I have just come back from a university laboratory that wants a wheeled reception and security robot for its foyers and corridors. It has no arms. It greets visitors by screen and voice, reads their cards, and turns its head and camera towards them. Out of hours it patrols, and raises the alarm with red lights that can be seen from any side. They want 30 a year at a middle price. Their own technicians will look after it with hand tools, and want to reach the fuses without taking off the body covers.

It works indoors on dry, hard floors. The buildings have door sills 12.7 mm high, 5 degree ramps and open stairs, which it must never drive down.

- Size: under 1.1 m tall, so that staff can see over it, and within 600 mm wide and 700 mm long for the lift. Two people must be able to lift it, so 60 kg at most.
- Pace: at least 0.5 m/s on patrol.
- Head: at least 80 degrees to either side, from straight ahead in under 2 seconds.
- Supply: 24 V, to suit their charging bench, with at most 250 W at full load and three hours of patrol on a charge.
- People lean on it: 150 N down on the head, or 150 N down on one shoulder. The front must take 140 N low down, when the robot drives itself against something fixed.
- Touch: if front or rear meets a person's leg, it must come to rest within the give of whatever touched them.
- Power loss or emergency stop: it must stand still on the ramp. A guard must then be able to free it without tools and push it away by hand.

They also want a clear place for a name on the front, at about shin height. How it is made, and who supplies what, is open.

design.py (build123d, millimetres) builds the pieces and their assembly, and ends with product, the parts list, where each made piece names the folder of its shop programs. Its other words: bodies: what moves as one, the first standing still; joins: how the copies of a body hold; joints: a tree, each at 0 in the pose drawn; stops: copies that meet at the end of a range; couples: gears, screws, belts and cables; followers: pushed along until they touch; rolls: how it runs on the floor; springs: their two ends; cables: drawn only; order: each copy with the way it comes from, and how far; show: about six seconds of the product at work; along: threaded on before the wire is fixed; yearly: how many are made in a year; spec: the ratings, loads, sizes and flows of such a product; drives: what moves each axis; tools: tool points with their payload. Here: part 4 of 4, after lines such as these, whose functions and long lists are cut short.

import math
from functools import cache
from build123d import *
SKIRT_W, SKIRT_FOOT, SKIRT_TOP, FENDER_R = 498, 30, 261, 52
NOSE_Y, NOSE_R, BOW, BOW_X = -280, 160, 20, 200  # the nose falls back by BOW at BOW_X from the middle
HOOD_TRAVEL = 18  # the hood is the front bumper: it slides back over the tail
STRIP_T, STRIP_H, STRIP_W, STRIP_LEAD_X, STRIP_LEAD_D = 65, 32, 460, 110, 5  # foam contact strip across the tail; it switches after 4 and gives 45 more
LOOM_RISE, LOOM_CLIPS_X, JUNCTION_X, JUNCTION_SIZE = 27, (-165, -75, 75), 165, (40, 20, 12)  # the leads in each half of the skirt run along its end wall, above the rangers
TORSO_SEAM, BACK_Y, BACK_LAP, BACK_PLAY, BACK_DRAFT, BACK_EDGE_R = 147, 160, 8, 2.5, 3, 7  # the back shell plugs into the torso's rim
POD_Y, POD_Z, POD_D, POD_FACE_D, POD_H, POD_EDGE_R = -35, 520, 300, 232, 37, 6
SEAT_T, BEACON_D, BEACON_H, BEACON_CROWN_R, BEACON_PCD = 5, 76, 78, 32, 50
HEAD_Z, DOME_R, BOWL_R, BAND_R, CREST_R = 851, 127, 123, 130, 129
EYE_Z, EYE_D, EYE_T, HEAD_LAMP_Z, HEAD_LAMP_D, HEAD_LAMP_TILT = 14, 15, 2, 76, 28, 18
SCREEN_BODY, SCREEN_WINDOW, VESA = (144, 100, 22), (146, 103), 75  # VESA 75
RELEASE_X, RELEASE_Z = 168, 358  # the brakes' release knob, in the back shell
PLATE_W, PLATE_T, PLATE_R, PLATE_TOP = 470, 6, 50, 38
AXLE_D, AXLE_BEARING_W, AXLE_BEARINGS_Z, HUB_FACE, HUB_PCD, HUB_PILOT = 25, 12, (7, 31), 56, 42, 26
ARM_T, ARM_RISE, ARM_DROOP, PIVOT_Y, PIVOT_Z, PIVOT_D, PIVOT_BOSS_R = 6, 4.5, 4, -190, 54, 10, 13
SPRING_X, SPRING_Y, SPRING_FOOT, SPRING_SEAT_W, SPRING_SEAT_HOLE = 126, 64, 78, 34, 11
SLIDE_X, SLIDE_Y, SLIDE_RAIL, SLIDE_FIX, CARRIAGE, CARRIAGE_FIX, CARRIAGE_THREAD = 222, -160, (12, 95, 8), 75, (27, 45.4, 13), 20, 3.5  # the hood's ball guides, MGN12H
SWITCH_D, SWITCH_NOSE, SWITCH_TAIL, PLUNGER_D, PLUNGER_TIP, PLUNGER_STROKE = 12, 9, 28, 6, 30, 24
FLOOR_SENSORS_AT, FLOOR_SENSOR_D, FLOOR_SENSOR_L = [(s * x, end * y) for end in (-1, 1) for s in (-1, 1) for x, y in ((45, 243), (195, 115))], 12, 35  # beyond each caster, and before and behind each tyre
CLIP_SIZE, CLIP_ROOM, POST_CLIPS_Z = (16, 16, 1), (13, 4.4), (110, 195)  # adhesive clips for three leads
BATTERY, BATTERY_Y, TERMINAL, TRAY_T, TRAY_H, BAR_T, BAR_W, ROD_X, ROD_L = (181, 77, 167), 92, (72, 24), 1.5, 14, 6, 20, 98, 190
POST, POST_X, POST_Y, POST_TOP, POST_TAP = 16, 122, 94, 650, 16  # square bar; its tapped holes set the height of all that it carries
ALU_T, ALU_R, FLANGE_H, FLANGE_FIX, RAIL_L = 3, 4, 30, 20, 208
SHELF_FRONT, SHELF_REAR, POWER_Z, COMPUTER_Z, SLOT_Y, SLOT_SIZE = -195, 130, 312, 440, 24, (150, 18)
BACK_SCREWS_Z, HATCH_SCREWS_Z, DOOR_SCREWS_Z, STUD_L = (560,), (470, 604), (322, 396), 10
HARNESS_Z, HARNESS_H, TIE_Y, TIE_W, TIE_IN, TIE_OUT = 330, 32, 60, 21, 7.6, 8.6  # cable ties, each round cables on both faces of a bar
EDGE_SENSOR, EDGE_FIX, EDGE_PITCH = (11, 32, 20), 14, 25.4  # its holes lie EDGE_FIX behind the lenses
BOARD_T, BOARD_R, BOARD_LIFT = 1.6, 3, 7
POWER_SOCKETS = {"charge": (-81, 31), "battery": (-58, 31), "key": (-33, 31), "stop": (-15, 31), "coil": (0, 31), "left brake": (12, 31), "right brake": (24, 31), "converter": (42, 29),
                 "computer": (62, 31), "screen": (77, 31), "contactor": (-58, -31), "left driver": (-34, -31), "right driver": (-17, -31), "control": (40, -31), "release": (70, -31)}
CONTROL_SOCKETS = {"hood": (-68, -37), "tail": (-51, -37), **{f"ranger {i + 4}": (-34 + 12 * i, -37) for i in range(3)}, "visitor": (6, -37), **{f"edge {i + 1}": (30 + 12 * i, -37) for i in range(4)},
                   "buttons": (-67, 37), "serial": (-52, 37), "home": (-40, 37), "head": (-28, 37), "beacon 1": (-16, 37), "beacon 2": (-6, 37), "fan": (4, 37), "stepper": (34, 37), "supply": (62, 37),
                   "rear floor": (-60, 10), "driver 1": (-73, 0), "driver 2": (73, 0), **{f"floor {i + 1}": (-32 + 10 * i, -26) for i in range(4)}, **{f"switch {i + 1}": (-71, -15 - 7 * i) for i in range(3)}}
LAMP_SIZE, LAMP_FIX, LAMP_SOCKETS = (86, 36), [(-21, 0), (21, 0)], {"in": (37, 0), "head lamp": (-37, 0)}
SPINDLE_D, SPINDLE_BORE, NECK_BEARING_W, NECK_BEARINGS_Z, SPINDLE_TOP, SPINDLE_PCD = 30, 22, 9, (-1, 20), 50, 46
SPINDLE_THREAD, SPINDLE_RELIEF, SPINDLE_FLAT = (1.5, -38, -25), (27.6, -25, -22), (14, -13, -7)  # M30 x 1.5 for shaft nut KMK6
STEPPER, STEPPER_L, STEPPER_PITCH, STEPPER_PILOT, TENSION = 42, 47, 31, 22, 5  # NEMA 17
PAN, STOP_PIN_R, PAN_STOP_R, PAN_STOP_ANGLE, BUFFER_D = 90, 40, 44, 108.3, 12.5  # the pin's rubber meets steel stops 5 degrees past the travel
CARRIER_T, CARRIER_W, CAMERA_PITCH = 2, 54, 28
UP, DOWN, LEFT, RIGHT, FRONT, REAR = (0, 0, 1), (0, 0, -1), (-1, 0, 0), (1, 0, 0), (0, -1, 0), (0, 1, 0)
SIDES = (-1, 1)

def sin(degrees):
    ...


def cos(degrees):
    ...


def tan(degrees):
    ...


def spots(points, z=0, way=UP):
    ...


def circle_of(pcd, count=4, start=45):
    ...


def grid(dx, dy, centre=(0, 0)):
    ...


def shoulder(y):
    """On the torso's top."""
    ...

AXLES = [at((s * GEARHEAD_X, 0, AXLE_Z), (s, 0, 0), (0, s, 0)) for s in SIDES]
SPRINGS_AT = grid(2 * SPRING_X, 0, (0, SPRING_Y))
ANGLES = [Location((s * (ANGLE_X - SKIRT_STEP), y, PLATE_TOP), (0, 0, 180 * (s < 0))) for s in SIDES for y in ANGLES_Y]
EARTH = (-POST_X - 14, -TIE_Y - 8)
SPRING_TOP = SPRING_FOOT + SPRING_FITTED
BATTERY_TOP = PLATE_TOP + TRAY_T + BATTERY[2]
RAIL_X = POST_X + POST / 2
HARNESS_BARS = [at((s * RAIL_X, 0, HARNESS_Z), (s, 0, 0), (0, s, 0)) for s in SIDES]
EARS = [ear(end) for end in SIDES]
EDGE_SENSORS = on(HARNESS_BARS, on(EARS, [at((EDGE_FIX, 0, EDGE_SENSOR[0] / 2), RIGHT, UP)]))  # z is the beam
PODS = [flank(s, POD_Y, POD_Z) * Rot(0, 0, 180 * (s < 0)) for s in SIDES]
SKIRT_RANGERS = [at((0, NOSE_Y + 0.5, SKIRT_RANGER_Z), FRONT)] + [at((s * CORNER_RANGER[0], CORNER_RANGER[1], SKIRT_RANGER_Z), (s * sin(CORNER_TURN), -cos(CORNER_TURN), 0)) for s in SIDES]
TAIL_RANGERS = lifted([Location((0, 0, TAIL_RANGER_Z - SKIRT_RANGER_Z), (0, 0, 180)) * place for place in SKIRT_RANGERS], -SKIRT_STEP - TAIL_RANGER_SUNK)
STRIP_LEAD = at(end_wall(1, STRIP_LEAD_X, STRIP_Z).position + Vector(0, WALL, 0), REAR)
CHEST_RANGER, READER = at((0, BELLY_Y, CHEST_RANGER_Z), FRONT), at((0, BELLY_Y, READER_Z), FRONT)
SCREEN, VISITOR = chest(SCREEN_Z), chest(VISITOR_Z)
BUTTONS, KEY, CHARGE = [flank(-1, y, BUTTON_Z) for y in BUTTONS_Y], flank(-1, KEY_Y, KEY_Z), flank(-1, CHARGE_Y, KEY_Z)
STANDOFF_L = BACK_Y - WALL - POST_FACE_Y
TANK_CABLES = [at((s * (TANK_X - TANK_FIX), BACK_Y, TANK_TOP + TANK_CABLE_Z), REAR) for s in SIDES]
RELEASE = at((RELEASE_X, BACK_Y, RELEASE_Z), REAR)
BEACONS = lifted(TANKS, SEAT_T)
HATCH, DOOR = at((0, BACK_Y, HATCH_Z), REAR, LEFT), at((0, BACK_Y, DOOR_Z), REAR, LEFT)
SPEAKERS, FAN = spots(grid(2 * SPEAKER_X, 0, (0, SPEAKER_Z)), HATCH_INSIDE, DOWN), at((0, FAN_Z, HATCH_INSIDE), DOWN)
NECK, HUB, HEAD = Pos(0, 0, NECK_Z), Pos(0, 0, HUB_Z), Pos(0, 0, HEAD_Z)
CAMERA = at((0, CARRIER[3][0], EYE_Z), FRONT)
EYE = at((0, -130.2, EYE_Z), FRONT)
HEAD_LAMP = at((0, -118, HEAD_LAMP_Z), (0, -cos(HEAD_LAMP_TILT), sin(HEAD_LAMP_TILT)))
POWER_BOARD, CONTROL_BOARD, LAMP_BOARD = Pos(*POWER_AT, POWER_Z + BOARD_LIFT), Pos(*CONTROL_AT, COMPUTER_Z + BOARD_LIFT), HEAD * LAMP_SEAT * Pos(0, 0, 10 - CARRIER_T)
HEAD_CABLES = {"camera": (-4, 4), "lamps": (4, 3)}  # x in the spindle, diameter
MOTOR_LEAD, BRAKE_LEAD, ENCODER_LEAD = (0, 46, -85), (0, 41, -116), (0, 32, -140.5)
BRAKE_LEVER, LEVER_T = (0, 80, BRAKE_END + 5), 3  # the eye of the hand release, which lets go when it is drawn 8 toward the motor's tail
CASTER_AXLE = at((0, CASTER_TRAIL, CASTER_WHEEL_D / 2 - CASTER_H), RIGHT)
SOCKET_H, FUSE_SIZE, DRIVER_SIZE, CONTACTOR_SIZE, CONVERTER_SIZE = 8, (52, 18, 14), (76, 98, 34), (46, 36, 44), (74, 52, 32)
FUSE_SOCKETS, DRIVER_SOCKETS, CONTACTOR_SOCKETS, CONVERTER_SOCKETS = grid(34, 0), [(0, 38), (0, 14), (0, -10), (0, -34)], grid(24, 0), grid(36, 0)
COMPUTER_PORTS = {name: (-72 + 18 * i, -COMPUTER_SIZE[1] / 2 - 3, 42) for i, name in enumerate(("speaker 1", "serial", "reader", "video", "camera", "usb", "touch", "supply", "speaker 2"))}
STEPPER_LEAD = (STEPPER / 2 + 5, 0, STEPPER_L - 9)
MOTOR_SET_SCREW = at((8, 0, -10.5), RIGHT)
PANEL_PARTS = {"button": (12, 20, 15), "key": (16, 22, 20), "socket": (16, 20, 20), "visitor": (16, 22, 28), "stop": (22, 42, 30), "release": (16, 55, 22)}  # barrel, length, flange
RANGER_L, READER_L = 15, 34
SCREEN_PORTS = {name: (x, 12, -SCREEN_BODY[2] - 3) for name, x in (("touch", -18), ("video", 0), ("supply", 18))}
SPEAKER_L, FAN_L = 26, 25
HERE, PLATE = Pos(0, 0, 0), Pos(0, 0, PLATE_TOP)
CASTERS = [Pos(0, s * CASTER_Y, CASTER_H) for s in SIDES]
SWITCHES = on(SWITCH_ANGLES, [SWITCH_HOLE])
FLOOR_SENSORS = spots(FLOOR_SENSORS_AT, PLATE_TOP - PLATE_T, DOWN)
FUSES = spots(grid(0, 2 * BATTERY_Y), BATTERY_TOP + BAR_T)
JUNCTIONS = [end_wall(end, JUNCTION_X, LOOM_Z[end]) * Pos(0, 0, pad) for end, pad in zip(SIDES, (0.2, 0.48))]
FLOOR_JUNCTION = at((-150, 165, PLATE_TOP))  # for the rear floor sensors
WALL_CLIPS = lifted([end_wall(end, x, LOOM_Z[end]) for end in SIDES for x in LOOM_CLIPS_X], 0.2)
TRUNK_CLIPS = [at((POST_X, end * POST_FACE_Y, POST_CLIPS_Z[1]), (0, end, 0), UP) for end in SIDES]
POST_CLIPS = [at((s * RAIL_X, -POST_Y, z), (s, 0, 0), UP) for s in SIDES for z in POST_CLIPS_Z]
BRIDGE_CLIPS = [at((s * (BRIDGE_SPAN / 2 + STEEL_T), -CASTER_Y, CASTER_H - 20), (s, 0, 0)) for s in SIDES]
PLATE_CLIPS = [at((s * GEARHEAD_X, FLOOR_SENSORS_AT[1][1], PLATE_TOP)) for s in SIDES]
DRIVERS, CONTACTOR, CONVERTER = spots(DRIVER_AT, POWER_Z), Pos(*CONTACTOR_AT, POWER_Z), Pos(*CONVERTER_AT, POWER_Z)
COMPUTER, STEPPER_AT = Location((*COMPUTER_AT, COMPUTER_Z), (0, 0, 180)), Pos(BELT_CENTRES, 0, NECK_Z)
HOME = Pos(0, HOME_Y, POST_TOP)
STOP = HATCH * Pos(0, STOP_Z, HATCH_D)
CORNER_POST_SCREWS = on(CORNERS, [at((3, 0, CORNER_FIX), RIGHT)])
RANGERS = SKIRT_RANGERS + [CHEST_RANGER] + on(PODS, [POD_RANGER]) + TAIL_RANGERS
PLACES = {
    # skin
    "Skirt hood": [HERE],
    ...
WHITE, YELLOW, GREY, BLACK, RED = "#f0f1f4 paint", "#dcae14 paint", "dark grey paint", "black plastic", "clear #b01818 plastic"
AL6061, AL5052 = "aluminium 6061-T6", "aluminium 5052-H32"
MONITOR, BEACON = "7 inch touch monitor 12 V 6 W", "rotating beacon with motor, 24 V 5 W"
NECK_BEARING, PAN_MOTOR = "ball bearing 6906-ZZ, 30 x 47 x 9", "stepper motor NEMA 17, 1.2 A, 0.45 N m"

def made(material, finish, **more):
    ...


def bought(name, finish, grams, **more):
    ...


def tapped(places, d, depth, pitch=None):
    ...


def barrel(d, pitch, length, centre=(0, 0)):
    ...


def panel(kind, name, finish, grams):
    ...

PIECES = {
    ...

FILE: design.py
    "Earth lug": bought("ring lug M5 with serrated washer", "brass", 0.9, material="brass C260"),
    "Earth screw": {"bought": "ISO7380 M5x8"},
    "Skirt angle": made("steel DC01", GREY),
    "Skirt nut": {"bought": "CLINCH M5"},
    "Angle screw": {"bought": "ISO7380 M5x8"},
    "Skirt screw": {"bought": "ISO7380 M5x10"},
    # frame and electrics
    "Post": made(AL6061, "aluminium"),
    "Post foot screw": {"bought": "ISO10642 M5x20"},
    "Post top screw": {"bought": "ISO4762 M5x16"},
    "Corner bracket": bought("corner bracket 20 x 40 x 40", "aluminium", 21, material="aluminium A380"),
    "Frame screw": {"bought": "ISO7380 M5x12"},
    "Waist plate": made(AL5052, "black paint"),
    "Harness bar": made(AL5052, "aluminium"),
    "Cable tie": bought("cable tie 100 x 4.8", BLACK, 0.7, material="PA6", flexible=True),
    "Shelf bearer": made(AL5052, "aluminium"),
    "Bearer nut": {"bought": "CLINCH M4"},
    "Power shelf": made(AL5052, "aluminium"),
    "Computer shelf": made(AL5052, "aluminium"),
    "Shelf screw": {"bought": "ISO7380 M4x10"},
    "Shelf nut": {"bought": "CLINCH M4"},
    "Edge guard": bought("rubber grommet strip for 3 mm sheet", "black rubber", 5, material="rubber EPDM"),
    "Side rail": made(AL5052, "aluminium"),
    "Rail nut": {"bought": "CLINCH M4"},
    "Torso screw": {"bought": "ISO7380 M4x10"},
    "Pod screw": {"bought": "ISO7380 M4x12"},
    "Back spacer": bought("hexagon spacer M5 x 55, male and female", "zinc steel", 36, material="free-cutting steel 11SMnPb30", threads=barrel(5, 0.8, STUD_L) + tapped([Pos(0, 0, STANDOFF_L)], 5, 14)),
    "Back screw": {"bought": "ISO7380 M5x12"},
    "Hatch screw": {"bought": "ISO7380 M5x16"},
    "Door screw": {"bought": "ISO7380 M5x16"},
    "Wheel driver": bought("brushless motor driver 24 V, 5 A rated, 10 A peak, with a logic supply of its own, short-circuit braking and an overload output", "blackened steel", 330),
    "Contactor": bought("DC contactor 24 V 40 A, coil 24 V 2 W", BLACK, 170),
    "Converter": bought("DC converter 24 V to 12 V, 10 A", "aluminium", 290),
    "Computer": bought("fanless industrial computer 12 V 30 W, with radio and 2 x 3 W amplifier", "dark grey paint", 2900),
    "Unit screw": {"bought": "ISO7380 M4x8"},
    "Power board": made("FR4", "green plastic"),
    "Control board": made("FR4", "green plastic"),
    "Lamp board": made("FR4", "green plastic"),
    "Board standoff": {"bought": "STANDOFF M3x10"},
    "Board screw": {"bought": "ISO7380 M3x6"},
    # fittings of the shells
    "Screen": bought(MONITOR, BLACK, 400, threads=tapped(spots(grid(VESA, VESA), -SCREEN_BODY[2], DOWN), 4, 8)),
    "Screen glass": bought(MONITOR, "#4a5668 plastic", 45),
    "Screen key": bought(MONITOR, "chrome", 0.2),
    "Screen strap": made(AL5052, "aluminium"),
    "Screen pad": bought("self-adhesive foam pad 12 x 80 x 6", "black rubber", 1, material="foam"),
    "Screen screw": {"bought": "ISO7380 M4x8"},
    "Visitor sensor": panel("visitor", "infrared visitor sensor 5 V 1 mA", "#dcd8c8 plastic", 12),
    "Ranger": bought("infrared ranger 5 V 30 mA", BLACK, 6, material="ABS"),
    "Card reader": bought("USB card reader 5 V 0.1 A", "#a8a8ac plastic", 45, material="ABS"),
    "Start button": panel("button", "push button 12 mm, 24 V 1 A, black", BLACK, 8),
    "Alarm button": panel("button", "push button 12 mm, 24 V 1 A, red", "#8c1c28 plastic", 8),
    "Button nut": {"bought": "ISO4035 M12x1"},
    "Key switch": panel("key", "key switch 16 mm, 24 V 10 A", "chrome", 35),
    "Charge socket": panel("socket", "charging socket GX16, 3 shrouded sleeves (plus, minus, drive inhibit), 7 A", "blackened steel", 20),
    "Brake release": panel("release", "twist-lock pull knob for a Bowden cable, stroke 20, with a break contact 24 V 1 A", "#dcae14 plastic", 70),
    "Panel nut": {"bought": "ISO4035 M16x1"},
    "Stop button": panel("stop", "latching emergency stop button 22 mm, 24 V 3 A", "#c0281e plastic", 55),
    "Stop button nut": bought("ring nut M22 x 1", BLACK, 4, threads=tapped([Pos(0, 0, 6)], 22, 6, 1)),
    "Loudspeaker": bought("loudspeaker 64 mm, 8 ohm 3 W", BLACK, 130),
    "Fan": bought("fan 80 mm with finger guard, 24 V 1.5 W", BLACK, 75),
    "Hatch unit screw": {"bought": "TAPPING 2.9x9.5"},
    "Tank insert": {"bought": "INSERT M4x6"},
    "Tank screw": {"bought": "ISO7380 M4x10"},
    "Seat screw": {"bought": "TAPPING 2.9x9.5"},
    "Beacon base": bought(BEACON, "#701410 plastic", 130, threads=[t for c in circle_of(BEACON_PCD, 3) for t in barrel(4, 0.7, 12, c)]),
    "Beacon mirror": bought(BEACON, "chrome", 10),
    "Beacon lens": bought(BEACON, RED, 45, material="PC"),
    "Beacon nut": {"bought": "ISO4032 M4"},
    # neck and head
    "Neck plate": made(AL6061, "aluminium"),
    "Neck housing": made(AL6061, "aluminium"),
    "Neck screw": {"bought": "ISO4762 M4x10"},
    "Neck bearing outer": bought(NECK_BEARING, "steel", 28, material="bearing steel 100Cr6"),
    "Neck bearing inner": bought(NECK_BEARING, "steel", 20, material="bearing steel 100Cr6"),
    "Inner spacer": made(AL6061, "aluminium"),
    "Neck circlip": bought("circlip DIN 472 47 x 1.75", "blackened steel", 7, material="spring steel", flexible=True),
    "Spindle": made(AL6061, "aluminium", threads=[{"male": True, "d": SPINDLE_D, "pitch": SPINDLE_THREAD[0], "from": [0, 0, SPINDLE_THREAD[2]], "to": [0, 0, SPINDLE_THREAD[1]]}]),
    "Spindle dowel": bought("spring pin ISO 8752 3 x 12", "blackened steel", 0.4, material="spring steel"),
    "Head pulley": made(AL6061, "aluminium"),
    "Pulley set screw": {"bought": "ISO4026 M4x8"},
    "Lock nut": bought("self-locking shaft nut KMK6, M30 x 1.5", "steel", 50, material="steel C45", threads=tapped([HERE], SPINDLE_D, 9, SPINDLE_THREAD[0])),
    "Home vane": made("stainless steel 304", "stainless steel"),
    "Vane screw": {"bought": "ISO4762 M5x10"},
    "Buffer": bought("rubber sleeve 8 x 12 x 5", "black rubber", 0.4, material="rubber NBR"),
    "Pan stop": {"bought": "ISO4762 M5x14"},
    "Pan stop thin nut": {"bought": "ISO4035 M5"},
    "Pan stop nut": {"bought": "ISO7040 M5"},
    "Home switch": bought("slotted optical switch 5 V 20 mA", BLACK, 4),
    "Home screw": {"bought": "ISO7380 M3x6"},
    "Pan motor": bought(PAN_MOTOR, "blackened steel", 330, threads=tapped(spots(grid(STEPPER_PITCH, STEPPER_PITCH), 0, DOWN), 3, 5)),
    "Pan motor shaft": bought(PAN_MOTOR, "steel", 8),
    "Pan motor screw": {"bought": "ISO4762 M3x8"},
    "Motor pulley": bought("pulley HTD 5M, 15 teeth, bore 5", "aluminium", 15, material=AL6061, threads=tapped([MOTOR_SET_SCREW], 3, 5.5)),
    "Motor set screw": {"bought": "ISO4026 M3x5"},
    "Belt": bought("timing belt HTD 375-5M-9", "black rubber", 13, material="rubber CR"),
    "Head hub": made(AL6061, "aluminium"),
    "Collar screw": {"bought": "ISO7380 M3x8"},
    "Bowl screw": {"bought": "ISO7380 M4x10"},
    "Head carrier": made(AL5052, "aluminium"),
    "Head grommet": bought("split grommet for two cables, hole 22, sheet 2", "black rubber", 2, material="rubber EPDM"),
    "Hub screw": {"bought": "ISO4762 M4x16"},
    "Camera": bought("USB camera with microphone, 5 V 0.3 A", BLACK, 60, threads=tapped(spots(grid(CAMERA_PITCH, 0), 0, DOWN), 3, 8)),
    "Camera screw": {"bought": "ISO7380 M3x8"},
    "Head lamp": bought("LED spot lamp 28 mm, 24 V 1 W", "#ffffff plastic", 15, material="PC"),
    "Dome insert": {"bought": "INSERT M3x4"},
    "Dome screw": {"bought": "ISO7380 M3x10"},
}
for title, piece in PIECES.items():
    if "bought" not in piece:
        piece["folder"] = title.lower().replace(" ", "_")


def every(*names):
    return [f"{name}-{i + 1}" for name in names for i in range(len(PLACES[name]))]


def some(name, first, last=None):
    return [f"{name}-{i}" for i in range(first, (last or first) + 1)]


def share(i, *names, of=2):
    """The copies that belong to the i-th of several like groups."""
    return [copy for name in names for n in [len(PLACES[name]) // of] for copy in some(name, i * n + 1, (i + 1) * n)]


def place_of(copy):
    name, _, number = copy.rpartition("-")
    return PLACES[name][int(number) - 1]


def way_of(place, sign=1):
    return [round(sign * v, 5) + 0 for v in Plane(place).z_dir]


def put(copies, way, travel):
    return [{"put": [copies] if isinstance(copies, str) else copies, "from": list(way), "travel": travel}]


def insert(copies, travel, sign=1):
    """Each copy comes along its own axis; those that lie alike share a step."""
    ways = {}
    for copy in copies:
        ways.setdefault(tuple(way_of(place_of(copy), sign)), []).append(copy)
    return [step for way, alike in ways.items() for step in put(alike, way, travel)]


def first(*copies):
    return [{"put": list(copies)}]


def group(name, steps, way, travel):
    return [{"group": name, "steps": steps}] + put("@" + name, way, travel)


def bearing(name, number, way, travel):
    return put([f"{name} outer-{number}", f"{name} inner-{number}"], way, travel)


def switch_steps(n):
    switch = first(f"Plunger switch-{n}", f"Switch plunger-{n}") + insert([f"Switch nut-{n}"], 35)
    return (insert([f"Switch angle-{n}"], 10) + insert(share(n - 1, "Switch angle screw", of=3), 10)
            + group(f"switch {n}", switch, way_of(SWITCHES[n - 1]), 35) + insert([f"Switch nut-{n + len(SWITCHES)}"], 30))


def drive_steps(i):
    n, out, inward = i + 1, way_of(AXLES[i]), way_of(AXLES[i], -1)
    motor = first(f"Gearmotor-{n}", f"Gearmotor shaft-{n}") + put(f"Shaft key-{n}", (0, SIDES[i], 0), 10)
    return (first(f"Axle housing-{n}") + bearing("Axle bearing", 2 * n, inward, 50) + put([f"Outer spacer-{n}", f"Axle spacer-{n}"], inward, 40) + bearing("Axle bearing", 2 * n - 1, inward, 25)
            + put(f"Housing circlip-{n}", inward, 15) + put(f"Stub axle-{n}", out, 50)  # pressed in against a tube on the inboard inner ring
            + put(f"Axle circlip-{n}", inward, 15) + put(f"Pilot ring-{n}", inward, 15) + put(ARMS[i], inward, 15) + insert([f"Pivot bush-{n}"], 10)
            + insert(share(i, "Housing screw"), 14) + group(f"gearmotor {n}", motor, inward, 40) + insert(share(i, "Gearhead screw"), 20))


def caster_steps(i):
    return first(f"Caster bridge-{i + 1}") + insert(share(i, "Caster nut"), 10) + put(share(i, "Caster plate", "Caster fork", "Caster wheel"), DOWN, 60) + insert(share(i, "Caster screw"), 14)


def loom_steps(i):
    return insert([f"Skirt junction-{i + 1}"] + some("Cable clip", 3 * i + 1, 3 * i + 3), 10)


def tank_steps(i):
    seat = first(f"Beacon seat-{i + 1}") + put(share(i, "Beacon base", "Beacon mirror", "Beacon lens"), UP, 20) + insert(share(i, "Beacon nut"), 15)
    return first(f"Tank-{i + 1}") + insert(share(i, "Tank insert"), 10) + group(f"beacon {i + 1}", seat, UP, 25) + insert(share(i, "Seat screw"), 15)


def board_steps(name, a, b):
    return insert(some("Board standoff", a, b), 12, -1) + insert([name], 15) + insert(some("Board screw", a, b), 10)


def bearer_steps(level):
    """The two bearers of a shelf."""
    steps = [step for i in (2 * level, 2 * level + 1) for step in group(f"bearer {i + 1}", first(f"Shelf bearer-{i + 1}") + insert(share(i, "Bearer nut", of=4), 5), (0, SIDES[i % 2], 0), 20)]
    return steps + insert(some("Frame screw", 5 + 4 * level, 8 + 4 * level), 14)


def harness_steps(i):
    sensors = [step for n in (2 * i + 1, 2 * i + 2) for step in put(f"Edge sensor-{n}", way_of(HARNESS_BARS[i] * EARS[(n - 1) % 2]), 15)]
    return first(f"Harness bar-{i + 1}") + insert(share(i, "Edge sensor nut"), 5) + sensors + insert(share(i, "Edge sensor screw"), 20)


def runner_steps(left):
    return put(f"Shell runner-{left}", RIGHT, 15) + put(f"Shell runner-{left + 1}", LEFT, 15)


# Service: the hatch opens on the control board, the computer's ports, the belt and the pan motor; the door on the power board and its fuses. Both come last, when all is plugged in.
# A half of the skirt slides out on its runners, stretching its coiled trunk, and is unplugged at its junction. With the minus fuse drawn, and its waist plate and bar off,
# a battery comes out over the caster.
ARMS = every("Left swing arm", "Right swing arm")
ORDER = (
    first("Base plate-1") + put(every("Pivot block"), UP, 10) + insert(every("Block screw"), 18)
    + group("front caster", caster_steps(0), UP, 60) + group("rear caster", caster_steps(1), UP, 60)
    + [step for n in range(1, 5) for step in group(f"post {n}", first(f"Post-{n}") + put(f"Corner bracket-{n}", way_of(CORNER_POST_SCREWS[n - 1]), 10) + insert([f"Frame screw-{n}"], 14), UP, 30)]
    + insert(every("Post foot screw"), 22) + insert(every("Foot screw"), 15) + insert(["Earth lug-1"], 5) + insert(["Earth screw-1"], 12)
    + insert(every("Floor sensor"), 12, -1) + insert(every("Floor sensor nut"), 35) + insert(some("Cable clip", 7, 16) + ["Skirt junction-3"], 5)
    + insert(every("Spring rod"), 10) + put(every("Spring rod nut"), UP, 145) + put(some("Spring nut", 1, 2), UP, 140) + put(every("Spring washer"), UP, 130)
    + group("axle", first("Axle beam-1") + group("left drive", drive_steps(0), LEFT, 30) + group("right drive", drive_steps(1), RIGHT, 30) + insert(every("Beam screw"), 22)
            + switch_steps(3) + [step for i in (0, 1) for step in put([f"Wheel rim-{i + 1}", f"Tyre-{i + 1}"], way_of(AXLES[i]), 40)] + insert(every("Wheel screw"), 20), UP, POST_TOP)
    + insert(every("Pivot screw"), 25) + put(every("Axle spring"), UP, 105) + put(every("Spring guide"), UP, 85) + put(some("Spring nut", 3, 4), UP, 45)
    + put(every("Battery tray"), UP, 200) + insert(every("Battery rod"), 12) + put(every("Tray nut"), UP, 190) + put(every("Battery"), UP, 200) + put(every("Terminal boot"), UP, 10)
    + put(every("Battery bar"), UP, 30) + put(every("Bar nut"), UP, 20) + put(every("Main fuse"), UP, 20) + insert(some("Unit screw", 1, 4), 10)
    + switch_steps(1) + switch_steps(2) + [step for i in (0, 1) for step in put(share(i, "Hood rail", "Hood carriage"), UP, 20)] + insert(every("Hood rail screw"), 14)
    + [step for i in (0, 1) for step in group(f"hood angle {i + 1}", first(f"Hood angle-{i + 1}") + insert(some("Skirt nut", 2 * i + 1, 2 * i + 2), 5), UP, 20)] + insert(every("Carriage screw"), 10)
    + [step for n in range(1, len(ANGLES) + 1) for step in group(f"angle {n}", first(f"Skirt angle-{n}") + insert([f"Skirt nut-{n + 4}"], 5), UP, 20)] + insert(every("Angle screw"), 12)
    + insert(every("Waist plate"), 10) + insert(some("Frame screw", 21, 24), 14)
    + [step for i in (0, 1) for step in group(f"harness bar {i + 1}", harness_steps(i), way_of(HARNESS_BARS[i]), 20)] + insert(some("Frame screw", 25, 28), 14)
    + [{"put": [tie], "in_place": "tied"} for tie in every("Cable tie")] + bearer_steps(0)
    + group("power deck", first("Power shelf-1") + insert(some("Shelf nut", 1, 8), 5) + board_steps("Power board-1", 1, 6) + put(every("Wheel driver", "Contactor", "Converter"), UP, 20) + insert(some("Unit screw", 5, 12), 10), UP, 360)
    + insert(some("Shelf screw", 1, 4), 12) + bearer_steps(1)
    + group("computer deck", first("Computer shelf-1") + insert(some("Shelf nut", 9, 12), 5) + put("Edge guard-1", UP, 10) + board_steps("Control board-1", 7, 10) + put("Computer-1", UP, 20) + insert(some("Unit screw", 13, 16), 10), UP, 230)
    + insert(some("Shelf screw", 5, 8), 12)
    + [step for i in range(4) for step in group(f"rail {i + 1}", first(f"Side rail-{i + 1}") + insert(share(i, "Rail nut", of=4), 5), (SIDES[i // 2], 0, 0), 20)] + insert(some("Frame screw", 13, 20), 14)
    + group("neck", first("Neck plate-1") + put("Neck housing-1", UP, 10) + insert(every("Neck screw"), 14) + bearing("Neck bearing", 1, UP, 40) + put(["Outer spacer-3", "Inner spacer-1"], UP, 30)
            + bearing("Neck bearing", 2, UP, 20) + put("Neck circlip-1", UP, 10) + put("Spindle-1", UP, 80) + put("Spindle dowel-1", UP, 12)
            + [step for n in (1, 2) for step in group(f"pan stop {n}", first(f"Pan stop-{n}") + put(f"Pan stop thin nut-{n}", UP, 16), DOWN, 16)] + insert(every("Pan stop nut"), 12)
            + group("pulley", first("Head pulley-1") + put("Home vane-1", UP, 5) + insert(["Vane screw-1"], 14) + put("Buffer-1", UP, 8), DOWN, 45) + put("Lock nut-1", DOWN, 20) + insert(["Pulley set screw-1"], 12)
            + put("Home switch-1", FRONT, 25) + insert(every("Home screw"), 10) + put(["Pan motor-1", "Pan motor shaft-1"], UP, 30) + insert(every("Pan motor screw"), 10)
            + put("Motor pulley-1", DOWN, 25) + insert(["Motor set screw-1"], 8) + [{"put": ["Belt-1"], "in_place": "wound"}], UP, 60)  # the belt is slipped on with the motor slid in
    + insert(every("Post top screw"), 20)
    + group("tail", first("Skirt tail-1") + runner_steps(3) + insert(some("Ranger", 7, 9), 10, -1) + loom_steps(1) + put("Contact strip-1", REAR, 70), REAR, 350)
    + group("hood", first("Skirt hood-1") + runner_steps(1) + put("Name panel-1", (0, -cos(40), sin(40)), 50) + insert(some("Ranger", 1, 3), 10, -1) + loom_steps(0), FRONT, 260) + insert(every("Skirt screw"), 14)
    + group("torso", first("Torso shell-1") + runner_steps(5) + put("Neck shield-1", DOWN, 20) + insert(every("Screen", "Screen glass", "Screen key"), 35)
            + group("strap", first("Screen strap-1") + insert(every("Screen pad"), 8), way_of(SCREEN, -1), 30) + insert(every("Screen screw"), 12)
            + insert(["Ranger-4", "Card reader-1"], 15, -1) + insert(every("Visitor sensor", "Start button", "Alarm button", "Key switch", "Charge socket"), 30) + insert(every("Button nut") + some("Panel nut", 1, 3), 25), FRONT, 400)
    + insert(every("Torso screw"), 12)
    + [step for i in (0, 1) for step in group(f"pod {i + 1}", first(f"Pod-{i + 1}") + insert([f"Ranger-{i + 5}"], 10, -1), way_of(PODS[i]), 30)] + insert(every("Pod screw"), 45)
    + insert(every("Back spacer"), 12)
    + group("back", first("Back shell-1") + group("left tank", tank_steps(0), REAR, 20) + group("right tank", tank_steps(1), REAR, 20) + insert(every("Tank screw"), 14)
            + insert(["Brake release-1"], 60) + insert(["Panel nut-4"], 60), REAR, 70)
    + insert(every("Back screw"), 15)
    + group("hub", first("Head hub-1") + put("Collar-1", UP, 40) + insert(every("Collar screw"), 12), UP, 40)
    + group("bowl", first("Head bowl-1") + put("Visor-1", (0, -cos(35), -sin(35)), 20) + insert(every("Dome insert"), 8), UP, 20) + insert(every("Bowl screw"), 14)
    + group("carrier", first("Head carrier-1") + put("Head grommet-1", UP, 10) + board_steps("Lamp board-1", 11, 12) + insert(["Camera-1"], 10) + insert(every("Camera screw"), 12), UP, 160) + insert(every("Hub screw"), 20)
    + group("dome", first("Head dome-1") + put("Head band-1", DOWN, 30) + put("Brow plate-1", FRONT, 30) + insert(["Eye window-1", "Head lamp-1"], 30), UP, 70) + insert(every("Dome screw"), 14)
    + group("hatch", first("Hatch-1") + insert(every("Loudspeaker", "Fan"), 20) + insert(every("Hatch unit screw"), 14) + insert(["Stop button-1"], 50) + insert(["Stop button nut-1"], 45), REAR, 120)
    + insert(every("Hatch screw"), 100) + insert(["Fuse door-1"], 20) + insert(every("Door screw"), 20)
)

WHEEL_PARTS = ("Stub axle", "Axle spacer", "Axle bearing inner", "Axle circlip", "Gearmotor shaft", "Shaft key", "Wheel rim", "Tyre", "Wheel screw")
BODIES = {
    "chassis": ["Base plate-1"],
    "left wheel": share(0, *WHEEL_PARTS), "right wheel": share(1, *WHEEL_PARTS),
    "axle": ARMS + every("Axle beam", "Beam screw", "Pivot bush", "Axle housing", "Housing screw", "Housing circlip", "Pilot ring", "Axle bearing outer", "Gearmotor", "Gearhead screw")
            + some("Outer spacer", 1, 2) + share(2, "Switch angle", "Switch angle screw", "Plunger switch", of=3) + ["Switch nut-3", "Switch nut-6"],
    "hood": every("Skirt hood", "Name panel", "Hood carriage", "Hood angle", "Carriage screw") + share(0, "Skirt nut", "Skirt screw", "Skirt junction")
            + some("Shell runner", 1, 2) + some("Ranger", 1, 3) + some("Cable clip", 1, 3),
    "left plunger": ["Switch plunger-1"], "right plunger": ["Switch plunger-2"], "droop plunger": ["Switch plunger-3"],
    "front fork": ["Caster fork-1"], "front caster wheel": ["Caster wheel-1"],
    "rear fork": ["Caster fork-2"], "rear caster wheel": ["Caster wheel-2"],
    "head": every("Spindle", "Spindle dowel", "Neck bearing inner", "Inner spacer", "Head pulley", "Pulley set screw", "Lock nut", "Home vane", "Vane screw", "Buffer", "Head hub", "Collar", "Collar screw",
                  "Head bowl", "Bowl screw", "Visor", "Head carrier", "Head grommet", "Hub screw", "Camera", "Camera screw", "Lamp board", "Head dome", "Head band", "Brow plate", "Eye window", "Head lamp",
                  "Dome insert", "Dome screw") + some("Board standoff", 11, 12) + some("Board screw", 11, 12),
    "pan rotor": every("Pan motor shaft", "Motor pulley", "Motor set screw"),
    "left mirror": ["Beacon mirror-1"], "right mirror": ["Beacon mirror-2"],
}


def joined(copies, hosts, how):
    """Each copy with its host; the copies are shared out evenly over the hosts."""
    return [[copy, hosts[i * len(hosts) // len(copies)], how] for i, copy in enumerate(copies)]


# Screws of wheels, drives, casters and neck go in with medium thread lock. Inserts are knurled and set hot; clinch nuts and standoffs are staked by their own teeth.
# Rangers, card reader and head lamp are bedded in silicone, which a knife frees; the other bonds are epoxy or, on pads, clips, junctions and the contact strip, their own adhesive.
JOINS = (
    joined(every("Axle bearing inner"), every("Stub axle"), "press")
    + joined(every("Axle circlip"), every("Stub axle"), "snap") + joined(every("Housing circlip"), every("Axle housing"), "snap") + joined(every("Shaft key"), every("Gearmotor shaft"), "press")
    + joined(every("Caster nut"), every("Caster bridge"), "press") + joined(every("Pivot bush"), ARMS, "press") + joined(every("Skirt junction"), ["Skirt hood-1", "Skirt tail-1", "Base plate-1"], "glue")
    + joined(every("Cable clip"), ["Skirt hood-1"] * 3 + ["Skirt tail-1"] * 3 + ["Post-3", "Post-4", "Post-1", "Post-1", "Post-3", "Post-3"] + ["Caster bridge-1"] * 2 + ["Base plate-1"] * 2, "glue")
    + joined(share(0, "Skirt nut"), every("Hood angle"), "press") + joined(share(1, "Skirt nut"), every("Skirt angle"), "press")
    + joined(every("Rail nut"), every("Side rail"), "press") + joined(every("Shelf nut"), ["Power shelf-1"] * 2 + ["Computer shelf-1"], "press")
    + joined(every("Bearer nut"), every("Shelf bearer"), "press") + joined(every("Edge sensor nut"), every("Harness bar"), "press") + joined(every("Terminal boot"), every("Battery"), "press")
    + joined(every("Shell runner"), ["Skirt hood-1", "Skirt tail-1", "Torso shell-1"], "glue") + [["Contact strip-1", "Skirt tail-1", "glue"]]
    + joined(every("Cable tie"), every("Harness bar"), "tie") + joined(every("Screen pad"), ["Screen strap-1"], "glue") + [["Buffer-1", "Vane screw-1", "glue"]]
    + joined(every("Board standoff"), ["Power shelf-1"] * 3 + ["Computer shelf-1"] * 2 + ["Head carrier-1"], "press")
    + joined(every("Tank insert"), every("Tank"), "press") + joined(every("Dome insert"), ["Head bowl-1"], "press")
    + joined(every("Neck bearing outer"), ["Neck housing-1"], "press") + [["Spindle dowel-1", "Spindle-1", "press"], ["Neck circlip-1", "Neck housing-1", "snap"]]
    + joined(every("Ranger"), ["Skirt hood-1"] * 3 + ["Torso shell-1"] + every("Pod") + ["Skirt tail-1"] * 3, "glue")
    + [["Name panel-1", "Skirt hood-1", "glue"], ["Card reader-1", "Torso shell-1", "glue"], ["Neck shield-1", "Torso shell-1", "glue"], ["Visor-1", "Head bowl-1", "glue"], ["Eye window-1", "Brow plate-1", "glue"]]
    + joined(every("Head band", "Brow plate", "Head lamp"), ["Head dome-1"], "glue")
)


def hinge(name, on_body, moves, place, axis, **more):
    return {"name": name, "type": "hinge", "on": on_body, "moves": moves, "at": list(place.position), "axis": list(axis), **more}


def slide(name, on_body, moves, place, axis, travel):
    return {"name": name, "type": "slide", "on": on_body, "moves": moves, "at": list(place.position), "axis": list(axis), "range": [0, travel]}


JOINTS = [
    hinge("axle swing", "chassis", "axle", Pos(0, PIVOT_Y, PIVOT_Z), RIGHT, range=[-ARM_DROOP, ARM_RISE]),  # it drops only where the floor falls away between the casters
    slide("hood", "chassis", "hood", Pos(0, SLIDE_Y, PLATE_TOP + CARRIAGE[2] / 2), REAR, HOOD_TRAVEL),
    *[slide(name, on_body, name, place, way_of(place, -1), PLUNGER_STROKE - 2) for name, on_body, place in zip(("left plunger", "right plunger", "droop plunger"), ("chassis", "chassis", "axle"), SWITCHES)],
    hinge("left wheel", "axle", "left wheel", AXLES[0] * Pos(0, 0, AXLE_BEARINGS_Z[1]), RIGHT), hinge("right wheel", "axle", "right wheel", AXLES[1] * Pos(0, 0, AXLE_BEARINGS_Z[1]), RIGHT),
    hinge("head pan", "chassis", "head", NECK, UP, range=[-PAN, PAN]), hinge("pan motor", "chassis", "pan rotor", STEPPER_AT, UP),
    hinge("front swivel", "chassis", "front fork", CASTERS[0], UP), hinge("front caster", "front fork", "front caster wheel", CASTERS[0] * CASTER_AXLE, RIGHT),
    hinge("rear swivel", "chassis", "rear fork", CASTERS[1], UP), hinge("rear caster", "rear fork", "rear caster wheel", CASTERS[1] * CASTER_AXLE, RIGHT),
    hinge("left beacon", "chassis", "left mirror", BEACONS[0], UP), hinge("right beacon", "chassis", "right mirror", BEACONS[1], UP),
]


# ---------------------------------------------------------------- cables
def point(frame, *xyz):
    return (frame * Pos(*xyz)).position


def over(p, z):
    return Vector(*tuple(p)[:2], z)


def out_of(frame, z, length):
    """A lead that leaves a unit along its axis."""
    return [point(frame, 0, 0, z), point(frame, 0, 0, z + math.copysign(length, z))]


def hop(a, b, z):
    return [a, over(a, z), over(b, z), b]


def riser(a, low, lane, high, b):
    return [a, over(a, low), over(lane, low), over(lane, high), over(b, high), b]


def down_to(b, z):
    return [over(b, z), b]


def station(body, p, way):
    return [body, [round(v, 2) for v in p], [round(v, 4) for v in way.normalized()]]


def lead(d, corners, finish="black rubber", bodies=("chassis", "chassis"), change=0, bend=4.5):
    """A cable along straight runs, bent to so many diameters; from the corner change on, it belongs to the second body."""
    corners = [Vector(c) for c in corners]
    runs = [b - a for a, b in zip(corners, corners[1:])]
    ways = [run.normalized() for run in runs]
    halves = [0] + [tan(a.get_angle(b) / 2) for a, b in zip(ways, ways[1:])] + [0]
    room = [(run.length - 2) / (halves[i] + halves[i + 1] or 1) for i, run in enumerate(runs)]
    stations = [(0, corners[0], ways[0])]
    for i in range(1, len(runs)):
        reach = max(halves[i] * min(bend * d, room[i - 1], room[i]), 1)
        stations += [(i, corners[i] - ways[i - 1] * reach, ways[i - 1]), (i, corners[i] + ways[i] * reach, ways[i])]
    stations.append((len(runs), corners[-1], ways[-1]))
    return {"d": d, "finish": finish, "through": [station(bodies[i >= change], p, way) for i, p, way in stations]}


def power(name, x=0):
    return point(POWER_BOARD, POWER_SOCKETS[name][0] + x, POWER_SOCKETS[name][1], BOARD_T)


def control(name):
    return point(CONTROL_BOARD, *CONTROL_SOCKETS[name], BOARD_T)


def socket(frame, size, sockets, i):
    return point(frame, *sockets[i], size[2] + SOCKET_H)


def port(name, z=None):
    """Into the computer's ports, which face the hatch, from above or below."""
    end = point(COMPUTER, *COMPUTER_PORTS[name])
    bend = Vector(end.X, SLOT_Y, end.Z)
    return [over(bend, z), bend, end]

def up_slot(x, y, low, name):
    """From the lower bay through the shelf's slot to the control board."""
    return [(x, SLOT_Y + y, low), (x, SLOT_Y + y, ABOVE_BOARD)] + down_to(control(name), ABOVE_BOARD)


def outer_lane(side, y, d):
    return side * (RAIL_X + ALU_T + d / 2 + 0.3), y


def inner_lane(side, y, d):
    return side * (RAIL_X - d / 2 - 0.3), y


def through_neck(name, *heights):
    return [(HEAD_CABLES[name][0], 0, z) for z in heights]


def terminal(sx, sy):
    return Vector(sx * TERMINAL[0], sy * (BATTERY_Y - TERMINAL[1]), BATTERY_TOP + 6)


def from_screen(name):
    """Over the computer, toward the hatch."""
    start = point(SCREEN, *SCREEN_PORTS[name])
    return [start, start + Vector(0, 40, -6), (start.X, -130, ABOVE_COMPUTER + 10)]


def along_wall(end, start, x0, row):
    """A lead in a half of the skirt: up from its sensor, and in its row through the clips from x0 on to the junction."""
    junction, toward = JUNCTIONS[end > 0], math.copysign(1, JUNCTION_X - x0)
    clips = [clip for clip in WALL_CLIPS if clip.position.Y * end > 0 and x0 < clip.position.X]
    through = [point(place, x, -end * CLIP_ROW * row, CLIP_MIDDLE) for place, x in [(clip, 0) for clip in clips] + [(junction, -toward * JUNCTION_SIZE[0] / 2)]]
    return lead(3, [*start, over(start[-1], through[0].Z), *through], SIGNAL, (("hood", "hood"), ("chassis", "chassis"))[end > 0])


def coiled_trunk(end, name):
    """From a junction to the clip on its post the trunk is a coil, which stays taut and lets the half slide out 260; from there it rises with the other cables."""
    junction, clip, lane = JUNCTIONS[end > 0], TRUNK_CLIPS[end > 0], outer_lane(1, end * TIE_Y + 7, 4)
    plug, foot, tail, head = (point(junction, 0, 0, JUNCTION_SIZE[2] + SOCKET_H), point(junction, 0, 0, 38), point(clip, -40, 0, 20), point(clip, -12, 0, CLIP_MIDDLE))
    axis, steps = Plane(foot, x_dir=Vector(RIGHT).cross(tail - foot), z_dir=tail - foot), 4 * COIL_TURNS
    coil = [station("hood" if end < 0 and k < steps / 2 else "chassis", foot + (tail - foot) * (k / steps) + (axis.x_dir * cos(90 * k) + axis.y_dir * sin(90 * k)) * COIL_R,
                    (axis.y_dir * cos(90 * k) - axis.x_dir * sin(90 * k)) * (COIL_R * math.pi / 2) + (tail - foot) / steps) for k in range(1, steps)]
    rest = lead(4, [head, over(head, 218), (RAIL_X + 12, head.Y, 224), (RAIL_X + 12, lane[1], 240), over(lane, 290), over(lane, UNDER_SHELF), *up_slot(28 * end, 3, UNDER_SHELF, name)], SIGNAL)
    return {**rest, "through": [station(coil[0][0], plug, foot - plug), *coil, *rest["through"]]}


def up_post(side, row, name, slot_x):
    """From the base through the clips on a front post and the tie above them to the control board."""
    low, lane = point(POST_CLIPS[2 * (side > 0)], 0, side * CLIP_ROW * row, CLIP_MIDDLE), outer_lane(side, -TIE_Y - 5 - 3.2 * row, 3)
    return [over(low, 92), over(low, 215), over(lane, 270), over(lane, UNDER_SHELF - 18), *up_slot(slot_x, -4, UNDER_SHELF - 18, name)]


def from_motor(i, box, high, lane, top, end):
    """Rearward under the release cable, and then free above the beam, so that the axle can swing."""
    start = point(AXLES[i], *box)
    bend = over(start, start.Z + 24)
    return [start, bend, *riser(bend + Vector(0, 46, 0), high, lane, top, end)]


def from_hatch(start, x, top):
    """A hanging loop, so that the hatch can be held aside to plug it in."""
    turn = Vector(start.X, BACK_Y + 22, start.Z)
    return [start, turn, over(turn, 462), (x, turn.Y, 462), (x, turn.Y, top)]


def lamp_socket(name):
    return [point(LAMP_BOARD, *LAMP_SOCKETS[name], z) for z in (0, -30)]


UNDER_SHELF, ABOVE_BOARD, ABOVE_COMPUTER, BEHIND_SHELF = 392, 478, 530, 144
CLIP_ROW, CLIP_MIDDLE, COIL_R, COIL_TURNS = 4, CLIP_SIZE[2] + CLIP_ROOM[1] / 2, 12, 24
TO_HEAD, FROM_AXLE, LEVERS = ("chassis", "head"), ("axle", "chassis"), [point(axle, *BRAKE_LEVER) for axle in AXLES]
PLUS, SHEATH, SIGNAL = "red rubber", "black rubber", "grey rubber"  # all but the battery and bonding leads have several cores
# Rails:
#   24 V battery: two 12 V 18 Ah blocks in series, a 25 A main fuse at each end, 4 mm2 leads to the power board, and on it a 15 A main fuse, to blow first; the charging socket joins it through a 5 A fuse.
#     The power board measures the battery's current, and the controller slows the wheels to hold the total at 250 W.
#     Minus is bonded to the base plate with 4 mm2, beyond its fuse, which so lies in every short from a post to the frame. Plugs and crimps are left undrawn
#   24 V drive, 8 A under that cap (17 A peak until it acts): through the contactor; 10 A fuse and 1.5 mm2 to each wheel driver, 2 A fuse to the stepper driver on the control board.
#   24 V logic, 3.5 A: 7.5 A fuse and key switch; feeds the converter, the control board (2 A fuse: beacons, fan, lamps and the wheel drivers' logic) and the stop chain.
#   24 V stop chain, 0.5 A: 1 A fuse, the release knob's contact, stop button, charge relay, then the contactor's coil and both brakes. Their return runs through two switches in series,
#     which the controller holds closed as long as its watchdog is served, and proves one by one before each start. The charger's plug ties its third pole to minus, which pulls the relay and opens the chain.
#   12 V, 3 A: from the converter through a 5 A fuse; computer 2.5 A, screen 0.5 A.
#   5 V, 0.7 A: regulator on the control board; controller, rangers, edge and floor sensors, plunger switches, contact strip, visitor sensor, home switch. Camera, card reader and touch panel take 5 V from the computer's USB.
# Each gearmotor (3.8 A, 7.5 A peak) has a phase and hall cable and an encoder cable to its driver, and a brake cable (0.2 A) to the power board; the driver has a cable for signals and logic supply to the control board.
# The pan motor (1.2 A), home switch, upper rangers, edge and front floor sensors, plunger switches, visitor sensor, buttons, beacons, fan and lamp board each have a cable to the control board; so has each junction, for the skirt's rangers and contact strip or for the rear floor sensors.
# Screen, touch panel, camera, card reader, loudspeakers and the control board's serial line go to the computer.
# An open stop chain cuts all three drives and lets the brakes fall in within 0.05 s: 5 N m a wheel, 100 N on 250 N of tyre load. They hold it on 11 degrees, and stop it from 0.63 m/s in 140 mm
# (245 down a 5 degree ramp), from 0.15 m/s in 14 and from 0.06 m/s in 4. It reverses at 0.15 m/s at most, and creeps at 0.06 m/s within 0.5 m of what a ranger sees.
# The controller opens the chain at an edge, at a touch of hood (12 N) or contact strip, when the axle droops (70 N against a table's edge, 110 N against a knee), and when a driver reports overload.
# The release knob lifts both brakes without power, so that the robot can be pushed; while it is out the drives stay cut.
CABLES = [
    lead(5, hop(terminal(1, -1), terminal(1, 1), 244), PLUS),
    lead(5, hop(terminal(-1, 1), socket(FUSES[1], FUSE_SIZE, FUSE_SOCKETS, 0), 258), PLUS),
    lead(5, riser(socket(FUSES[1], FUSE_SIZE, FUSE_SOCKETS, 1), 264, inner_lane(-1, TIE_Y + 3, 5), 377, power("battery", 3.6)), PLUS),
    lead(5, hop(terminal(-1, -1), socket(FUSES[0], FUSE_SIZE, FUSE_SOCKETS, 0), 256)),
    lead(5, riser(socket(FUSES[0], FUSE_SIZE, FUSE_SOCKETS, 1) + Vector(3, 0, 0), 272, inner_lane(-1, TIE_Y - 3, 5), 370, power("battery", -3.6))),
    lead(5, hop(socket(FUSES[0], FUSE_SIZE, FUSE_SOCKETS, 1) - Vector(3, 0, 0), (*EARTH, PLATE_TOP + 4.75), 264), "green rubber"),
    lead(7, hop(power("contactor"), socket(CONTACTOR, CONTACTOR_SIZE, CONTACTOR_SOCKETS, 0), 397)),
    lead(4, hop(power("coil"), socket(CONTACTOR, CONTACTOR_SIZE, CONTACTOR_SOCKETS, 1), 387)),
    *[lead(4, hop(power("converter", 2.1 * s), socket(CONVERTER, CONVERTER_SIZE, CONVERTER_SOCKETS, i), 380)) for i, s in enumerate(SIDES)],
    *[lead(5, [*out_of(place, -PANEL_PARTS[kind][1], 28), over(point(place, 0, 0, -PANEL_PARTS[kind][1] - 28), z), *down_to(power(name), z)])
      for place, kind, name, z in ((KEY, "key", "key", 360), (CHARGE, "socket", "charge", 386))],
    lead(4, [*from_hatch(point(STOP, 0, 0, -PANEL_PARTS["stop"][1]), -45, 600), (-45, BEHIND_SHELF, 600), (-45, BEHIND_SHELF, 385), *down_to(power("stop"), 385)]),
    lead(4, [power("computer"), over(power("computer"), 399), *port("supply", 399)]),
    lead(5, [power("control"), over(power("control"), 400), *up_slot(44, -3, 400, "supply")]),
    lead(4, [*from_screen("supply"), (90, 70, ABOVE_COMPUTER + 10), (90, BEHIND_SHELF, ABOVE_COMPUTER + 10), (90, BEHIND_SHELF, 385), *down_to(power("screen"), 385)]),
    lead(5, [*from_screen("video"), *port("video", ABOVE_COMPUTER + 10)], SIGNAL),
    lead(4, [*from_screen("touch"), *port("touch", ABOVE_COMPUTER + 10)], SIGNAL),
    lead(3, [control("serial"), over(control("serial"), 520), *port("serial", 520)], SIGNAL),
    lead(3, [*out_of(READER, -READER_L, 15), (36, -201, 440), (36, -201, 512), *port("reader", 512)], SIGNAL),
    lead(3, [*out_of(CHEST_RANGER, -RANGER_L, 30), (-34, -202, 440), (-34, -202, 512), *down_to(control("ranger 4"), 512)], SIGNAL),
    lead(3, [*out_of(VISITOR, -PANEL_PARTS["visitor"][1], 25), (14, -140, 552), *down_to(control("visitor"), 552)], SIGNAL),
    lead(3, [point(HOME, 0, -9, -6), point(HOME, 0, -55, -6), (0, -120, 558), *down_to(control("home"), 558)], SIGNAL),
    lead(4, [point(STEPPER_AT, *STEPPER_LEAD), point(STEPPER_AT, *STEPPER_LEAD) + Vector(40, 0, 0), (152, 120, 685), (152, 120, 515), *down_to(control("stepper"), 515)]),
    *[lead(3, [*out_of(place, -PANEL_PARTS["button"][1], 22 + 4 * i), (-160 + 4 * i, 124, 660), (-160 + 4 * i, 124, 512), *down_to(control("buttons"), 512)], SIGNAL) for i, place in enumerate(BUTTONS)],
    lead(3, [*from_hatch(point(HATCH * FAN, 8, 0, FAN_L), 30, 590), *down_to(control("fan"), 590)]),
    lead(4, [point(RELEASE, 0, -8, -45), over(point(RELEASE, 0, -8, -45), 390), (RELEASE_X, power("release").Y, 390), *down_to(power("release"), 390)]),
    along_wall(1, out_of(STRIP_LEAD, -0.01, 14), STRIP_LEAD_X, -1),
    lead(3, [*out_of(SWITCHES[2], -SWITCH_TAIL, 70), over(outer_lane(1, 1.5 - TIE_Y, 3), 270), over(outer_lane(1, 1.5 - TIE_Y, 3), UNDER_SHELF - 18), *up_slot(0, -4, UNDER_SHELF - 18, "switch 3")], SIGNAL, FROM_AXLE, 2),
    # the brakes' Bowden cable: its sheath bears on the right lever and its wire pulls the left one, so that both are drawn together
    lead(5, [LEVERS[1], (140, 0, LEVERS[1].Z), (140, 0, 280), (RELEASE_X, 0, RELEASE_Z), point(RELEASE, 0, 0, -PANEL_PARTS["release"][1])], SHEATH, FROM_AXLE, 1, 10),
    lead(1.5, LEVERS, "steel", FROM_AXLE, 2),
    # through the spindle, gripped by the grommet in the head's carrier and free to twist under it
    lead(4, [*port("camera", 575)[::-1], *through_neck("camera", 590, 610, 700, 730, HEAD_Z + EYE_Z), (0, -40, HEAD_Z + EYE_Z), point(HEAD * CAMERA, 0, 0, 0)], SIGNAL, TO_HEAD, 5),
    lead(3, [control("head"), over(control("head"), 565), *through_neck("lamps", 565, 610, 700, 730, 815), *lamp_socket("in")[::-1]], SHEATH, TO_HEAD, 4),
    lead(3, [*lamp_socket("head lamp"), (-37, -20, 880), *out_of(HEAD * HEAD_LAMP, -20, 35)[::-1]], SHEATH, TO_HEAD),
]
for i, s in enumerate(SIDES):  # left and right
    driver, side = [socket(DRIVERS[i], DRIVER_SIZE, DRIVER_SOCKETS, k) for k in range(4)], ("left", "right")[i]
    tank, (caster, tyre) = TANK_CABLES[i].position, FLOOR_SENSORS[2 * i:2 * i + 2]
    CABLES += [
        lead(5, hop(power(f"{side} driver"), driver[0], 386)),
        lead(7, from_motor(i, MOTOR_LEAD, 226, inner_lane(s, 3.4 - TIE_Y, 7), 398, driver[1]), SHEATH, FROM_AXLE, 3),
        lead(4, from_motor(i, ENCODER_LEAD, 200, inner_lane(s, -3.5 - TIE_Y, 4), 386, driver[2]), SIGNAL, FROM_AXLE, 3),
        lead(4, from_motor(i, BRAKE_LEAD, 240, outer_lane(s, TIE_Y - 3.5, 4), 392, power(f"{side} brake")), SHEATH, FROM_AXLE, 3),
        lead(3, [*out_of(caster, -FLOOR_SENSOR_L, 14), point(BRIDGE_CLIPS[i], -46, s * 16, CLIP_MIDDLE + 4), *(point(BRIDGE_CLIPS[i], y, 0, CLIP_MIDDLE) for y in (-14, 40)), (s * (RAIL_X + 3), -122, 65),
                 *up_post(s, -1, f"floor {2 * i + 1}", s * 4)], SIGNAL),
        lead(3, [*out_of(tyre, -FLOOR_SENSOR_L, 14), (s * 170, tyre.position.Y, 81), *(point(PLATE_CLIPS[i], s * x, 0, CLIP_MIDDLE) for x in (20, -22)), (s * (RAIL_X + 3), -113, 82),
                 *up_post(s, 1, f"floor {2 * i + 2}", s * 8)], SIGNAL),
        lead(3, [*out_of(SWITCHES[i], -SWITCH_TAIL, 40), (s * (RAIL_X + 3), -118, 70), *up_post(s, 0, f"switch {i + 1}", s * 36)], SIGNAL),
        lead(4, [driver[3], over(driver[3], 403), *up_slot(s * 64, -3, 403, f"driver {i + 1}")], SIGNAL),
        lead(3, [*out_of(RANGERS[i + 4], -RANGER_L, 45), (s * 100, -125, POD_Z), (s * 100, -60, POD_Z), *down_to(control(f"ranger {i + 5}"), POD_Z)], SIGNAL),
        lead(3, [point(BEACONS[i], 0, 0, 0), over(BEACONS[i].position, 725), tank + Vector(0, 35, 0), tank + Vector(0, -25, 0), (tank.X, 135, 540), (s * 45, 130, 540), *down_to(control(f"beacon {i + 1}"), 540)]),
        lead(3, [*from_hatch(point(HATCH * SPEAKERS[1 - i], 0, 0, SPEAKER_L), s * 98, 570), (s * 80, 140, 570), *port(f"speaker {2 - i}", 570)]),
    ]
for sensor, rise, turns in zip(FLOOR_SENSORS[4:], (14, 14, 30, 14), (  # the rear floor sensors, to their junction's ends
        [(-112, 243, 81), (-112, 169, 81), (-112, 169, 44), (-130, 169, 44)],
        [(-195, 165, 81), (-195, 165, 44), (-170, 165, 44)],
        [(-112, 165, 97), (-112, 165, 44), (-130, 165, 44)],
        [(195, 144, 81), (-90, 144, 81), (-112, 161, 81), (-112, 161, 44), (-130, 161, 44)])):
    CABLES.append(lead(3, [*out_of(sensor, -FLOOR_SENSOR_L, rise), *turns], SIGNAL))
# from there past the waist plate's end, and up beside the fuse door's opening
CABLES.append(lead(4, [point(FLOOR_JUNCTION, 0, 0, JUNCTION_SIZE[2] + SOCKET_H), (-150, 165, 110), (-141, 100, 190), (-141, 100, 283), (-105, 144, 300), (-105, 144, ABOVE_BOARD),
                       *down_to(control("rear floor"), ABOVE_BOARD)], SIGNAL))
for end, name, rangers in zip(SIDES, ("hood", "tail"), (SKIRT_RANGERS, TAIL_RANGERS)):
    for row, ranger in zip((1, 0, 0), sorted(rangers, key=lambda place: place.position.X)):
        CABLES.append(along_wall(end, [point(ranger, 0, 0, 4 - RANGER_L) + Vector(0, 0, 10.5)], ranger.position.X, row))
    CABLES.append(coiled_trunk(end, name))
for i, sensor in enumerate(EDGE_SENSORS):
    s, end = (math.copysign(1, v) for v in tuple(sensor.position)[:2])
    CABLES.append(lead(3, [*out_of(sensor, -EDGE_SENSOR[2], 30), (s * 140, end * 70, UNDER_SHELF - 10), *up_slot(s * (14 + 4 * end), 4, UNDER_SHELF - 10, f"edge {i + 1}")], SIGNAL))

product = {
    "name": "Jinwei reception and security robot",
    "yearly": 30,
    "pieces": PIECES,
    "bodies": BODIES,
    "joins": JOINS,
    "joints": JOINTS,
    "stops": [{"joint": "axle swing", "at": -ARM_DROOP, "between": [ARMS[0], "Spring washer-1"]}, {"joint": "axle swing", "at": ARM_RISE, "between": [ARMS[0], "Spring guide-1"]},
              {"joint": "hood", "at": 0, "between": ["Hood carriage-1", "Hood rail-1"]}, {"joint": "hood", "at": HOOD_TRAVEL, "between": ["Skirt hood-1", "Base plate-1"]}],
    "followers": [{"joint": f"{name} plunger", "between": [plunger, other], "toward": -1}
                  for name, plunger, other in zip(("left", "right", "droop"), every("Switch plunger"), ("Skirt hood-1", "Skirt hood-1", "Base plate-1"))],
    "couples": [{"follows": "pan motor", "drive": "head pan", "between": ["Motor pulley-1", "Head pulley-1"], "belt": "Belt-1"}],
    "springs": [{"copy": spring, "from": ["axle", [*centre, SPRING_FOOT]], "to": ["chassis", [*centre, SPRING_TOP]]} for spring, centre in zip(every("Axle spring"), SPRINGS_AT)],
    "rolls": {"along": list(FRONT), "wheels": [["left wheel", "Tyre-1"], ["right wheel", "Tyre-2"], ["front caster", "Caster wheel-1"], ["rear caster", "Caster wheel-2"]]},
    "drives": [  # wheels: 0.191 N m x 50 x 0.73; a 5 degree ramp at 0.5 m/s2 takes 4.3 N m, a 12.7 sill 9.6. The beacons' motors are inside the bought units and only switched
        *[{"joint": f"{side} wheel", "by": [f"Gearmotor-{n}", f"Gearmotor shaft-{n}"], "rated": 7, "peak": 13, "speed": 360, "brake": True} for n, side in ((1, "left"), (2, "right"))],
        {"joint": "head pan", "by": ["Pan motor-1", "Pan motor shaft-1"], "rated": 1, "peak": 1.6, "speed": 60},
        *[{"joint": f"{side} beacon", "by": [f"Beacon base-{n}", f"Beacon mirror-{n}"], "rated": 0.005, "peak": 0.01, "speed": 720} for n, side in ((1, "left"), (2, "right"))],
    ],
    "tools": [{"on": "Camera-1", "at": list(point(HEAD * EYE, 0, 0, 0)), "payload_kg": 0}],
    "cables": CABLES,
    "order": ORDER,
    "show": [
        {"move": {"roll": 600, "left beacon": 720, "right beacon": 720}, "seconds": 2},
        {"move": {"head pan": 60, "left beacon": 1080, "right beacon": 1080}, "seconds": 1},
        {"move": {"head pan": -60, "left beacon": 1800, "right beacon": 1800}, "seconds": 2},
        {"light": True, "seconds": 0.5},
        {"move": {"head pan": 0, "roll": 0, "left beacon": 2520, "right beacon": 2520}, "seconds": 2},
    ],
    "spec": {"size": [SKIRT_W, None, 980], "grams": 48000, "volts": 24, "watts": 250, "run_hours": 3,
             "loads": [{"on": "Head dome-1", "newtons": 150, "way": list(DOWN), "at": [0, 0, HEAD_Z + CREST_R]},  # a visitor leans on it
                       {"on": "Torso shell-1", "newtons": 150, "way": list(DOWN), "at": list(shoulder(-100).position + Vector(170, 0, 0))},
                       {"on": "Skirt hood-1", "newtons": 140, "way": list(REAR), "at": [0, NOSE_Y, 80]}]},  # both wheels push against something
}
